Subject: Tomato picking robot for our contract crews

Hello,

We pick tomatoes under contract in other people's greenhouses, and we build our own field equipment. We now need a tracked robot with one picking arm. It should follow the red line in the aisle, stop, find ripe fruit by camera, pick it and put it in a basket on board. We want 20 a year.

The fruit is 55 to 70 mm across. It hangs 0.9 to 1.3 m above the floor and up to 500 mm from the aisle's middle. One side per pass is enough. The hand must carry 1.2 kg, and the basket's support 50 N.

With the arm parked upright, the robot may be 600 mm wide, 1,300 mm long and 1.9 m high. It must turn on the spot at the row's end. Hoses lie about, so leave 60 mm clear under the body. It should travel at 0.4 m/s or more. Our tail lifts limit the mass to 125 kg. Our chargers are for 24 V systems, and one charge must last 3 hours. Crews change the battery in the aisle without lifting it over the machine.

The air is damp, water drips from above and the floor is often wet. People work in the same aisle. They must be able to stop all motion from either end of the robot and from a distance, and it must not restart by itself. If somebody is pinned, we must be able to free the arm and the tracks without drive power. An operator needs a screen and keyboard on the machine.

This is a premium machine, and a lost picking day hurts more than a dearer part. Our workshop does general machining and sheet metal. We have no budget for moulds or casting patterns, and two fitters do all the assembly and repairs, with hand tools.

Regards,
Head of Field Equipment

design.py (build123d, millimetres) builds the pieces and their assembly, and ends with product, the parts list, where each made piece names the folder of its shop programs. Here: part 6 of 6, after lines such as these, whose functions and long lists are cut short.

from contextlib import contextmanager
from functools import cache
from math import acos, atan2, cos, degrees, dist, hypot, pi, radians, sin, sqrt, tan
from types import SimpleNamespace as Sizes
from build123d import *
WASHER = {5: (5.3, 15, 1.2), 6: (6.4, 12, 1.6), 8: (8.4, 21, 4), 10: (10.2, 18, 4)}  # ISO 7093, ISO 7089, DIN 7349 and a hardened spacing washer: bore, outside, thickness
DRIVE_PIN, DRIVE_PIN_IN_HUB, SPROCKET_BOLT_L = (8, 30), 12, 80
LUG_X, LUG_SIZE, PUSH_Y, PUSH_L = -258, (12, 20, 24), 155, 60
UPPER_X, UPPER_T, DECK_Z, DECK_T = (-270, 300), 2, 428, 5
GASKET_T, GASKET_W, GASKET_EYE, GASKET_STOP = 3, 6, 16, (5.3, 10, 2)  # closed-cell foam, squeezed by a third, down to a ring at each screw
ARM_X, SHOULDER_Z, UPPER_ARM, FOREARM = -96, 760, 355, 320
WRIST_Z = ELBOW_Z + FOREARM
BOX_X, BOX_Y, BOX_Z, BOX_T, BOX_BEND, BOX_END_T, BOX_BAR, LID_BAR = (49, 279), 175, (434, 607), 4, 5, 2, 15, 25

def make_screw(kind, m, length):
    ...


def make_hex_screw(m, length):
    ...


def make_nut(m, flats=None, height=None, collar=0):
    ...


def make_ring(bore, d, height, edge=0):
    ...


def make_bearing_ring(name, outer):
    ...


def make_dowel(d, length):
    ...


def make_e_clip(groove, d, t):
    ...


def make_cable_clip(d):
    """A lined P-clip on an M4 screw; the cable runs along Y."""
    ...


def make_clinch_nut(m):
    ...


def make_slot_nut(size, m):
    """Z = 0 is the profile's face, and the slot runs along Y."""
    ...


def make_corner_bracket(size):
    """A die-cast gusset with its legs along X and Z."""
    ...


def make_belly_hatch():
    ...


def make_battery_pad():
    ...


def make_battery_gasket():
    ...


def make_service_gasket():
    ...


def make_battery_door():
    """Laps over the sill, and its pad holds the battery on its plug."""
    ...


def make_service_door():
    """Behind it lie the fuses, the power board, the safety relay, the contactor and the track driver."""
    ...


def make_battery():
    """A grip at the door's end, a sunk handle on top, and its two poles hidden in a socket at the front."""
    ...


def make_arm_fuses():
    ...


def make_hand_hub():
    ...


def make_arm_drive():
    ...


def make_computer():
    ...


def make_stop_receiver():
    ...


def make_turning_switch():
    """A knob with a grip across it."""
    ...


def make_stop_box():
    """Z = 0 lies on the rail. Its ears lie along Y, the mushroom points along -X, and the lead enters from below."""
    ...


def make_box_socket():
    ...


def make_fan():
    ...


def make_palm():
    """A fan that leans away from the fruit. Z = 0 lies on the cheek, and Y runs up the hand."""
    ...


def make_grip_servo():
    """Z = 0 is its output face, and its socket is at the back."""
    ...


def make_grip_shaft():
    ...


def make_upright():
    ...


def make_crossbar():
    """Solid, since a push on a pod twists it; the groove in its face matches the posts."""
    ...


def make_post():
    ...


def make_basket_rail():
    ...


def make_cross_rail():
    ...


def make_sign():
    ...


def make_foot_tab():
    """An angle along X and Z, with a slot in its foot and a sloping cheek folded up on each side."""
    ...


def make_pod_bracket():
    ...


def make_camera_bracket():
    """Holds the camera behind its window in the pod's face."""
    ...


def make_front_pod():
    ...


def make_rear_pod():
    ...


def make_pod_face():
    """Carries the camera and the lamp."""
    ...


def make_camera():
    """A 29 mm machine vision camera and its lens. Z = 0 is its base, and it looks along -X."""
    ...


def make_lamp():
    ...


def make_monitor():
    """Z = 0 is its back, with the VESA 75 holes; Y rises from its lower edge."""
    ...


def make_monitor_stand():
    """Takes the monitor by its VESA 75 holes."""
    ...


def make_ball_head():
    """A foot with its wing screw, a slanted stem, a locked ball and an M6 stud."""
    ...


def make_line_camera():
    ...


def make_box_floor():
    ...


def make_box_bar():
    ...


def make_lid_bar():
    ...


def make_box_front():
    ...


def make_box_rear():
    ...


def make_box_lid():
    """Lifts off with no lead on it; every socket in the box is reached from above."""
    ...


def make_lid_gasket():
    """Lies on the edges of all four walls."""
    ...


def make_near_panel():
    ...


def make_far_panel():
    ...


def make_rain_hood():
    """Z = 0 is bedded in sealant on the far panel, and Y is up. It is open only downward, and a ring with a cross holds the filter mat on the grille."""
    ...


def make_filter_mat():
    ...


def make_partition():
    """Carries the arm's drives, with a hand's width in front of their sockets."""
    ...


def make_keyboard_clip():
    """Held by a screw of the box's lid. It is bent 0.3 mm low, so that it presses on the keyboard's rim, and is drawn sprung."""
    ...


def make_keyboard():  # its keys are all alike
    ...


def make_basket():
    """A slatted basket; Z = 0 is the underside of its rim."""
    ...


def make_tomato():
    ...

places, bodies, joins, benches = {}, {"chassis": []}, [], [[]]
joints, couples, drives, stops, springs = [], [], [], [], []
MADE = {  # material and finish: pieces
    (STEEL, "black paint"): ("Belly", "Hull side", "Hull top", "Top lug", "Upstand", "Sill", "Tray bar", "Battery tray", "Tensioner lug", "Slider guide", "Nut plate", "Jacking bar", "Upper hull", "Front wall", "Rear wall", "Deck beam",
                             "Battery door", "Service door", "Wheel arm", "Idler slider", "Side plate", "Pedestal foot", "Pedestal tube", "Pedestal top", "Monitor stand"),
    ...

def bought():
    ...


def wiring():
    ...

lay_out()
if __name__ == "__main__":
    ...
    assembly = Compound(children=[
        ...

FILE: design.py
        places["Grip servo"][0] * make_grip_servo(),  # Grip servo-1
        places["Grip servo shaft"][0] * make_grip_shaft(),  # Grip servo shaft-1
        places["Palm"][0] * make_palm(),  # Palm-1
        *[at * make_ring(5.3, 20, BOX_Z[0] - DECK_Z) for at in places["Box foot"]],  # Box foot
        places["Box floor"][0] * make_box_floor(),  # Box floor-1
        *[at * make_box_bar() for at in places["Box bar"]],  # Box bar
        places["Computer"][0] * make_computer(),  # Computer-1
        places["Arm fuses"][0] * make_arm_fuses(),  # Arm fuses-1
        places["Near panel"][0] * make_near_panel(),  # Near panel-1
        places["Box socket"][0] * make_box_socket(),  # Box socket-1
        places["Socket nut"][0] * make_nut(12, 15, 3),  # Socket nut-1
        *[at * make_lid_bar() for at in places["Lid bar"]],  # Lid bar
        places["Partition"][0] * make_partition(),  # Partition-1
        *[at * make_arm_drive() for at in places["Arm drive"]],  # Arm drive
        places["Hand hub"][0] * make_hand_hub(),  # Hand hub-1
        places["Box front"][0] * make_box_front(),  # Box front-1
        places["Box rear"][0] * make_box_rear(),  # Box rear-1
        places["Stop receiver"][0] * make_stop_receiver(),  # Stop receiver-1
        places["Far panel"][0] * make_far_panel(),  # Far panel-1
        places["Fan"][0] * make_fan(),  # Fan-1
        *[at * make_rain_hood() for at in places["Rain hood"]],  # Rain hood
        *[at * make_filter_mat() for at in places["Filter mat"]],  # Filter mat
        places["Turning switch"][0] * make_turning_switch(),  # Turning switch-1
        *[at * make_basket_rail() for at in places["Basket rail"]],  # Basket rail
        *[at * make_cross_rail() for at in places["Cross rail"]],  # Cross rail
        *[at * make_corner_bracket(20) for at in places["Corner bracket 20"]],  # Corner bracket 20
        places["Box lid"][0] * make_box_lid(),  # Box lid-1
        places["Lid gasket"][0] * make_lid_gasket(),  # Lid gasket-1
        *[at * make_ring(*GASKET_STOP) for at in places["Gasket stop"]],  # Gasket stop
        places["Keyboard"][0] * make_keyboard(),  # Keyboard-1
        *[at * make_keyboard_clip() for at in places["Keyboard clip"]],  # Keyboard clip
        places["Basket"][0] * make_basket(),  # Basket-1
        *[at * make_tomato() for at in places["Tomato"]],  # Tomato
        *[at * make_upright() for at in places["Upright"]],  # Upright
        *[at * make_foot_tab() for at in places["Foot tab"]],  # Foot tab
        places["Crossbar"][0] * make_crossbar(),  # Crossbar-1
        places["Stop box"][0] * make_stop_box(),  # Stop box-1
        *[at * make_post() for at in places["Post"]],  # Post
        *[at * make_corner_bracket(30) for at in places["Corner bracket 30"]],  # Corner bracket 30
        places["Rear pod"][0] * make_rear_pod(),  # Rear pod-1
        *[at * make_pod_bracket() for at in places["Pod bracket"]],  # Pod bracket
        *[at * make_pod_face() for at in places["Pod face"]],  # Pod face
        *[at * make_camera_bracket() for at in places["Camera bracket"]],  # Camera bracket
        *[at * make_camera() for at in places["Camera"]],  # Camera
        *[at * make_lamp() for at in places["Lamp"]],  # Lamp
        *[at * make_nut(30, 36, 5) for at in places["Lamp nut"]],  # Lamp nut
        places["Front pod"][0] * make_front_pod(),  # Front pod-1
        places["Sign"][0] * make_sign(),  # Sign-1
        places["Monitor stand"][0] * make_monitor_stand(),  # Monitor stand-1
        places["Monitor"][0] * make_monitor(),  # Monitor-1
        places["Ball head"][0] * make_ball_head(),  # Ball head-1
        places["Line camera"][0] * make_line_camera(),  # Line camera-1
        places["Cable clip 15"][0] * make_cable_clip(15),  # Cable clip 15-1
        *[at * make_cable_clip(9) for at in places["Cable clip 9"]],  # Cable clip 9
        *[at * make_cable_clip(13) for at in places["Cable clip 13"]],  # Cable clip 13
        *[at * make_cable_clip(11) for at in places["Cable clip 11"]],  # Cable clip 11
        places["Cable clip 10"][0] * make_cable_clip(10),  # Cable clip 10-1
        *[at * make_cable_clip(8) for at in places["Cable clip 8"]],  # Cable clip 8
        places["Cable clip 7"][0] * make_cable_clip(7),  # Cable clip 7-1
        *[at * make_cable_clip(5) for at in places["Cable clip 5"]],  # Cable clip 5
        *[at * make_cable_clip(4) for at in places["Cable clip 4"]],  # Cable clip 4
        places["Battery"][0] * make_battery(),  # Battery-1
        places["Battery door"][0] * make_battery_door(),  # Battery door-1
        places["Battery pad"][0] * make_battery_pad(),  # Battery pad-1
        places["Service door"][0] * make_service_door(),  # Service door-1
        places["Battery gasket"][0] * make_battery_gasket(),  # Battery gasket-1
        places["Service gasket"][0] * make_service_gasket(),  # Service gasket-1
        places["Belly hatch"][0] * make_belly_hatch(),  # Belly hatch-1
        *[at * make_bearing_ring("6002", False) for at in places["Bearing 6002 inner ring"]],  # Bearing 6002 inner ring
        *[at * make_bearing_ring("6002", True) for at in places["Bearing 6002 outer ring"]],  # Bearing 6002 outer ring
        *[at * make_bearing_ring("6201", False) for at in places["Bearing 6201 inner ring"]],  # Bearing 6201 inner ring
        *[at * make_bearing_ring("6201", True) for at in places["Bearing 6201 outer ring"]],  # Bearing 6201 outer ring
        *[at * make_bearing_ring("6204", False) for at in places["Bearing 6204 inner ring"]],  # Bearing 6204 inner ring
        *[at * make_bearing_ring("6204", True) for at in places["Bearing 6204 outer ring"]],  # Bearing 6204 outer ring
        *[at * make_bearing_ring("6805", False) for at in places["Bearing 6805 inner ring"]],  # Bearing 6805 inner ring
        *[at * make_bearing_ring("6805", True) for at in places["Bearing 6805 outer ring"]],  # Bearing 6805 outer ring
        *[at * make_bearing_ring("6806", False) for at in places["Bearing 6806 inner ring"]],  # Bearing 6806 inner ring
        *[at * make_bearing_ring("6806", True) for at in places["Bearing 6806 outer ring"]],  # Bearing 6806 outer ring
        places["Bearing 684 inner ring"][0] * make_bearing_ring("684", False),  # Bearing 684 inner ring-1
        places["Bearing 684 outer ring"][0] * make_bearing_ring("684", True),  # Bearing 684 outer ring-1
        *[at * make_bearing_ring("685", False) for at in places["Bearing 685 inner ring"]],  # Bearing 685 inner ring
        *[at * make_bearing_ring("685", True) for at in places["Bearing 685 outer ring"]],  # Bearing 685 outer ring
        places["Bearing 686 inner ring"][0] * make_bearing_ring("686", False),  # Bearing 686 inner ring-1
        places["Bearing 686 outer ring"][0] * make_bearing_ring("686", True),  # Bearing 686 outer ring-1
        *[at * make_bearing_ring("688", False) for at in places["Bearing 688 inner ring"]],  # Bearing 688 inner ring
        *[at * make_bearing_ring("688", True) for at in places["Bearing 688 outer ring"]],  # Bearing 688 outer ring
        *[at * make_bearing_ring("6902", False) for at in places["Bearing 6902 inner ring"]],  # Bearing 6902 inner ring
        *[at * make_bearing_ring("6902", True) for at in places["Bearing 6902 outer ring"]],  # Bearing 6902 outer ring
        *[at * make_screw("Button", 3, 12) for at in places["Button screw M3x12"]],  # Button screw M3x12
        *[at * make_screw("Button", 3, 5) for at in places["Button screw M3x5"]],  # Button screw M3x5
        *[at * make_screw("Button", 3, 6) for at in places["Button screw M3x6"]],  # Button screw M3x6
        *[at * make_screw("Button", 3, 8) for at in places["Button screw M3x8"]],  # Button screw M3x8
        *[at * make_screw("Button", 4, 10) for at in places["Button screw M4x10"]],  # Button screw M4x10
        *[at * make_screw("Button", 4, 12) for at in places["Button screw M4x12"]],  # Button screw M4x12
        *[at * make_screw("Button", 4, 6) for at in places["Button screw M4x6"]],  # Button screw M4x6
        *[at * make_screw("Button", 4, 8) for at in places["Button screw M4x8"]],  # Button screw M4x8
        *[at * make_screw("Button", 5, 10) for at in places["Button screw M5x10"]],  # Button screw M5x10
        *[at * make_screw("Button", 5, 12) for at in places["Button screw M5x12"]],  # Button screw M5x12
        *[at * make_screw("Button", 5, 16) for at in places["Button screw M5x16"]],  # Button screw M5x16
        *[at * make_screw("Button", 5, 25) for at in places["Button screw M5x25"]],  # Button screw M5x25
        *[at * make_screw("Button", 5, 30) for at in places["Button screw M5x30"]],  # Button screw M5x30
        *[at * make_screw("Button", 5, 8) for at in places["Button screw M5x8"]],  # Button screw M5x8
        *[at * make_screw("Button", 6, 10) for at in places["Button screw M6x10"]],  # Button screw M6x10
        *[at * make_screw("Button", 6, 12) for at in places["Button screw M6x12"]],  # Button screw M6x12
        *[at * make_screw("Button", 6, 16) for at in places["Button screw M6x16"]],  # Button screw M6x16
        *[at * make_screw("Button", 8, 16) for at in places["Button screw M8x16"]],  # Button screw M8x16
        *[at * make_screw("Cap", 2.5, 20) for at in places["Cap screw M2.5x20"]],  # Cap screw M2.5x20
        *[at * make_screw("Cap", 2.5, 6) for at in places["Cap screw M2.5x6"]],  # Cap screw M2.5x6
        *[at * make_screw("Cap", 2.5, 8) for at in places["Cap screw M2.5x8"]],  # Cap screw M2.5x8
        *[at * make_screw("Cap", 3, 16) for at in places["Cap screw M3x16"]],  # Cap screw M3x16
        *[at * make_screw("Cap", 3, 20) for at in places["Cap screw M3x20"]],  # Cap screw M3x20
        *[at * make_screw("Cap", 3, 25) for at in places["Cap screw M3x25"]],  # Cap screw M3x25
        *[at * make_screw("Cap", 3, 6) for at in places["Cap screw M3x6"]],  # Cap screw M3x6
        *[at * make_screw("Cap", 3, 8) for at in places["Cap screw M3x8"]],  # Cap screw M3x8
        *[at * make_screw("Cap", 4, 10) for at in places["Cap screw M4x10"]],  # Cap screw M4x10
        *[at * make_screw("Cap", 4, 12) for at in places["Cap screw M4x12"]],  # Cap screw M4x12
        *[at * make_screw("Cap", 4, 16) for at in places["Cap screw M4x16"]],  # Cap screw M4x16
        *[at * make_screw("Cap", 4, 20) for at in places["Cap screw M4x20"]],  # Cap screw M4x20
        *[at * make_screw("Cap", 4, 30) for at in places["Cap screw M4x30"]],  # Cap screw M4x30
        *[at * make_screw("Cap", 4, 6) for at in places["Cap screw M4x6"]],  # Cap screw M4x6
        *[at * make_screw("Cap", 4, 8) for at in places["Cap screw M4x8"]],  # Cap screw M4x8
        *[at * make_screw("Cap", 5, 10) for at in places["Cap screw M5x10"]],  # Cap screw M5x10
        *[at * make_screw("Cap", 5, 12) for at in places["Cap screw M5x12"]],  # Cap screw M5x12
        *[at * make_screw("Cap", 5, 20) for at in places["Cap screw M5x20"]],  # Cap screw M5x20
        *[at * make_screw("Cap", 5, 25) for at in places["Cap screw M5x25"]],  # Cap screw M5x25

        *[at * make_screw("Cap", 5, 30) for at in places["Cap screw M5x30"]],  # Cap screw M5x30
        *[at * make_screw("Cap", 6, 16) for at in places["Cap screw M6x16"]],  # Cap screw M6x16
        *[at * make_screw("Cap", 6, SPROCKET_BOLT_L) for at in places["Cap screw M6x80"]],  # Cap screw M6x80
        *[at * make_screw("Cap", 8, 16) for at in places["Cap screw M8x16"]],  # Cap screw M8x16
        *[at * make_screw("Cap", 8, 25) for at in places["Cap screw M8x25"]],  # Cap screw M8x25
        *[at * make_screw("Cap", 8, 30) for at in places["Cap screw M8x30"]],  # Cap screw M8x30
        *[at * make_screw("Cap", 8, 50) for at in places["Cap screw M8x50"]],  # Cap screw M8x50
        *[at * make_clinch_nut(4) for at in places["Clinch nut M4"]],  # Clinch nut M4
        *[at * make_clinch_nut(5) for at in places["Clinch nut M5"]],  # Clinch nut M5
        *[at * make_clinch_nut(6) for at in places["Clinch nut M6"]],  # Clinch nut M6
        *[at * make_dowel(3, 20) for at in places["Dowel 3x20"]],  # Dowel 3x20
        *[at * make_dowel(4, 12) for at in places["Dowel 4x12"]],  # Dowel 4x12
        *[at * make_dowel(4, 8) for at in places["Dowel 4x8"]],  # Dowel 4x8
        *[at * make_dowel(5, 10) for at in places["Dowel 5x10"]],  # Dowel 5x10
        places["Dowel 5x20"][0] * make_dowel(5, 20),  # Dowel 5x20-1
        places["Dowel 5x35"][0] * make_dowel(5, 35),  # Dowel 5x35-1
        places["Dowel 6x24"][0] * make_dowel(6, 24),  # Dowel 6x24-1
        *[at * make_dowel(*DRIVE_PIN) for at in places["Dowel 8x30"]],  # Dowel 8x30
        *[at * make_e_clip(12, 23, 1.3) for at in places["E-clip 12"]],  # E-clip 12
        *[at * make_hex_screw(8, PUSH_L) for at in places["Hex screw M8x60"]],  # Hex screw M8x60
        *[at * make_nut(10, collar=3) for at in places["Lock nut M10"]],  # Lock nut M10
        *[at * make_nut(12, collar=3.6) for at in places["Lock nut M12"]],  # Lock nut M12
        *[at * make_nut(5, collar=1.5) for at in places["Lock nut M5"]],  # Lock nut M5
        *[at * make_nut(6, collar=1.8) for at in places["Lock nut M6"]],  # Lock nut M6
        *[at * make_nut(8) for at in places["Nut M8"]],  # Nut M8
        *[at * make_screw("Set", 3, 4) for at in places["Set screw M3x4"]],  # Set screw M3x4
        *[at * make_screw("Set", 4, 6) for at in places["Set screw M4x6"]],  # Set screw M4x6
        *[at * make_slot_nut(20, 4) for at in places["Slot nut M4"]],  # Slot nut M4
        *[at * make_slot_nut(20, 5) for at in places["Slot nut M5"]],  # Slot nut M5
        *[at * make_slot_nut(30, 6) for at in places["Slot nut M6"]],  # Slot nut M6
        *[at * make_screw("Sunk", 3, 8) for at in places["Sunk screw M3x8"]],  # Sunk screw M3x8
        *[at * make_screw("Sunk", 5, 16) for at in places["Sunk screw M5x16"]],  # Sunk screw M5x16
        *[at * make_screw("Sunk", 6, 12) for at in places["Sunk screw M6x12"]],  # Sunk screw M6x12
        *[at * make_screw("Sunk", 6, 20) for at in places["Sunk screw M6x20"]],  # Sunk screw M6x20
        *[at * make_screw("Tapping", 2.9, 9.5) for at in places["Tapping screw ST2.9x9.5"]],  # Tapping screw ST2.9x9.5
        *[at * make_ring(*WASHER[10]) for at in places["Washer M10"]],  # Washer M10
        *[at * make_ring(*WASHER[5]) for at in places["Washer M5"]],  # Washer M5
        *[at * make_ring(*WASHER[6]) for at in places["Washer M6"]],  # Washer M6
        *[at * make_ring(*WASHER[8]) for at in places["Washer M8"]],  # Washer M8
    ])

    product = {
        "name": "Tracked tomato picking robot",
        "yearly": 20,
        "pieces": {**{name: {"folder": name.lower().replace(" ", "_"), "material": material, "finish": finish} for (material, finish), names in MADE.items() for name in names}, **bought()},
        "bodies": bodies,
        "joins": joins,
        "joints": joints,
        "couples": couples,
        "stops": stops,
        "springs": springs,
        "drives": drives,
        "tools": [{"on": "Hand body-1", "at": (ARM_X, 0, WRIST_Z + 180), "payload_kg": 1.2}],
        "cables": wiring(),
        "order": benches[0],
        "carries": [{"on": ["Basket-1"], "newtons": 50}],
        "show": [
            {"move": {"right drive": 240, "left drive": 240}, "seconds": 1.2},
            {"move": {"waist": -15, "shoulder": 25, "elbow": 70, "wrist": -25}, "seconds": 1.3},
            {"move": {"grip": 18}, "seconds": 0.5},
            {"move": {"roll": 180}, "seconds": 0.8},
            {"move": {"waist": -90, "shoulder": 38, "elbow": 62, "wrist": 70, "roll": 0}, "seconds": 1.5},
            {"move": {"grip": 0}, "seconds": 0.4},
            {"move": {"waist": 0, "shoulder": 0, "elbow": 0, "wrist": 0}, "seconds": 1.3},
        ],
        "spec": {"grams": 98000, "volts": 24, "run_hours": 3, "size": [None, 520, 1630]},
    }
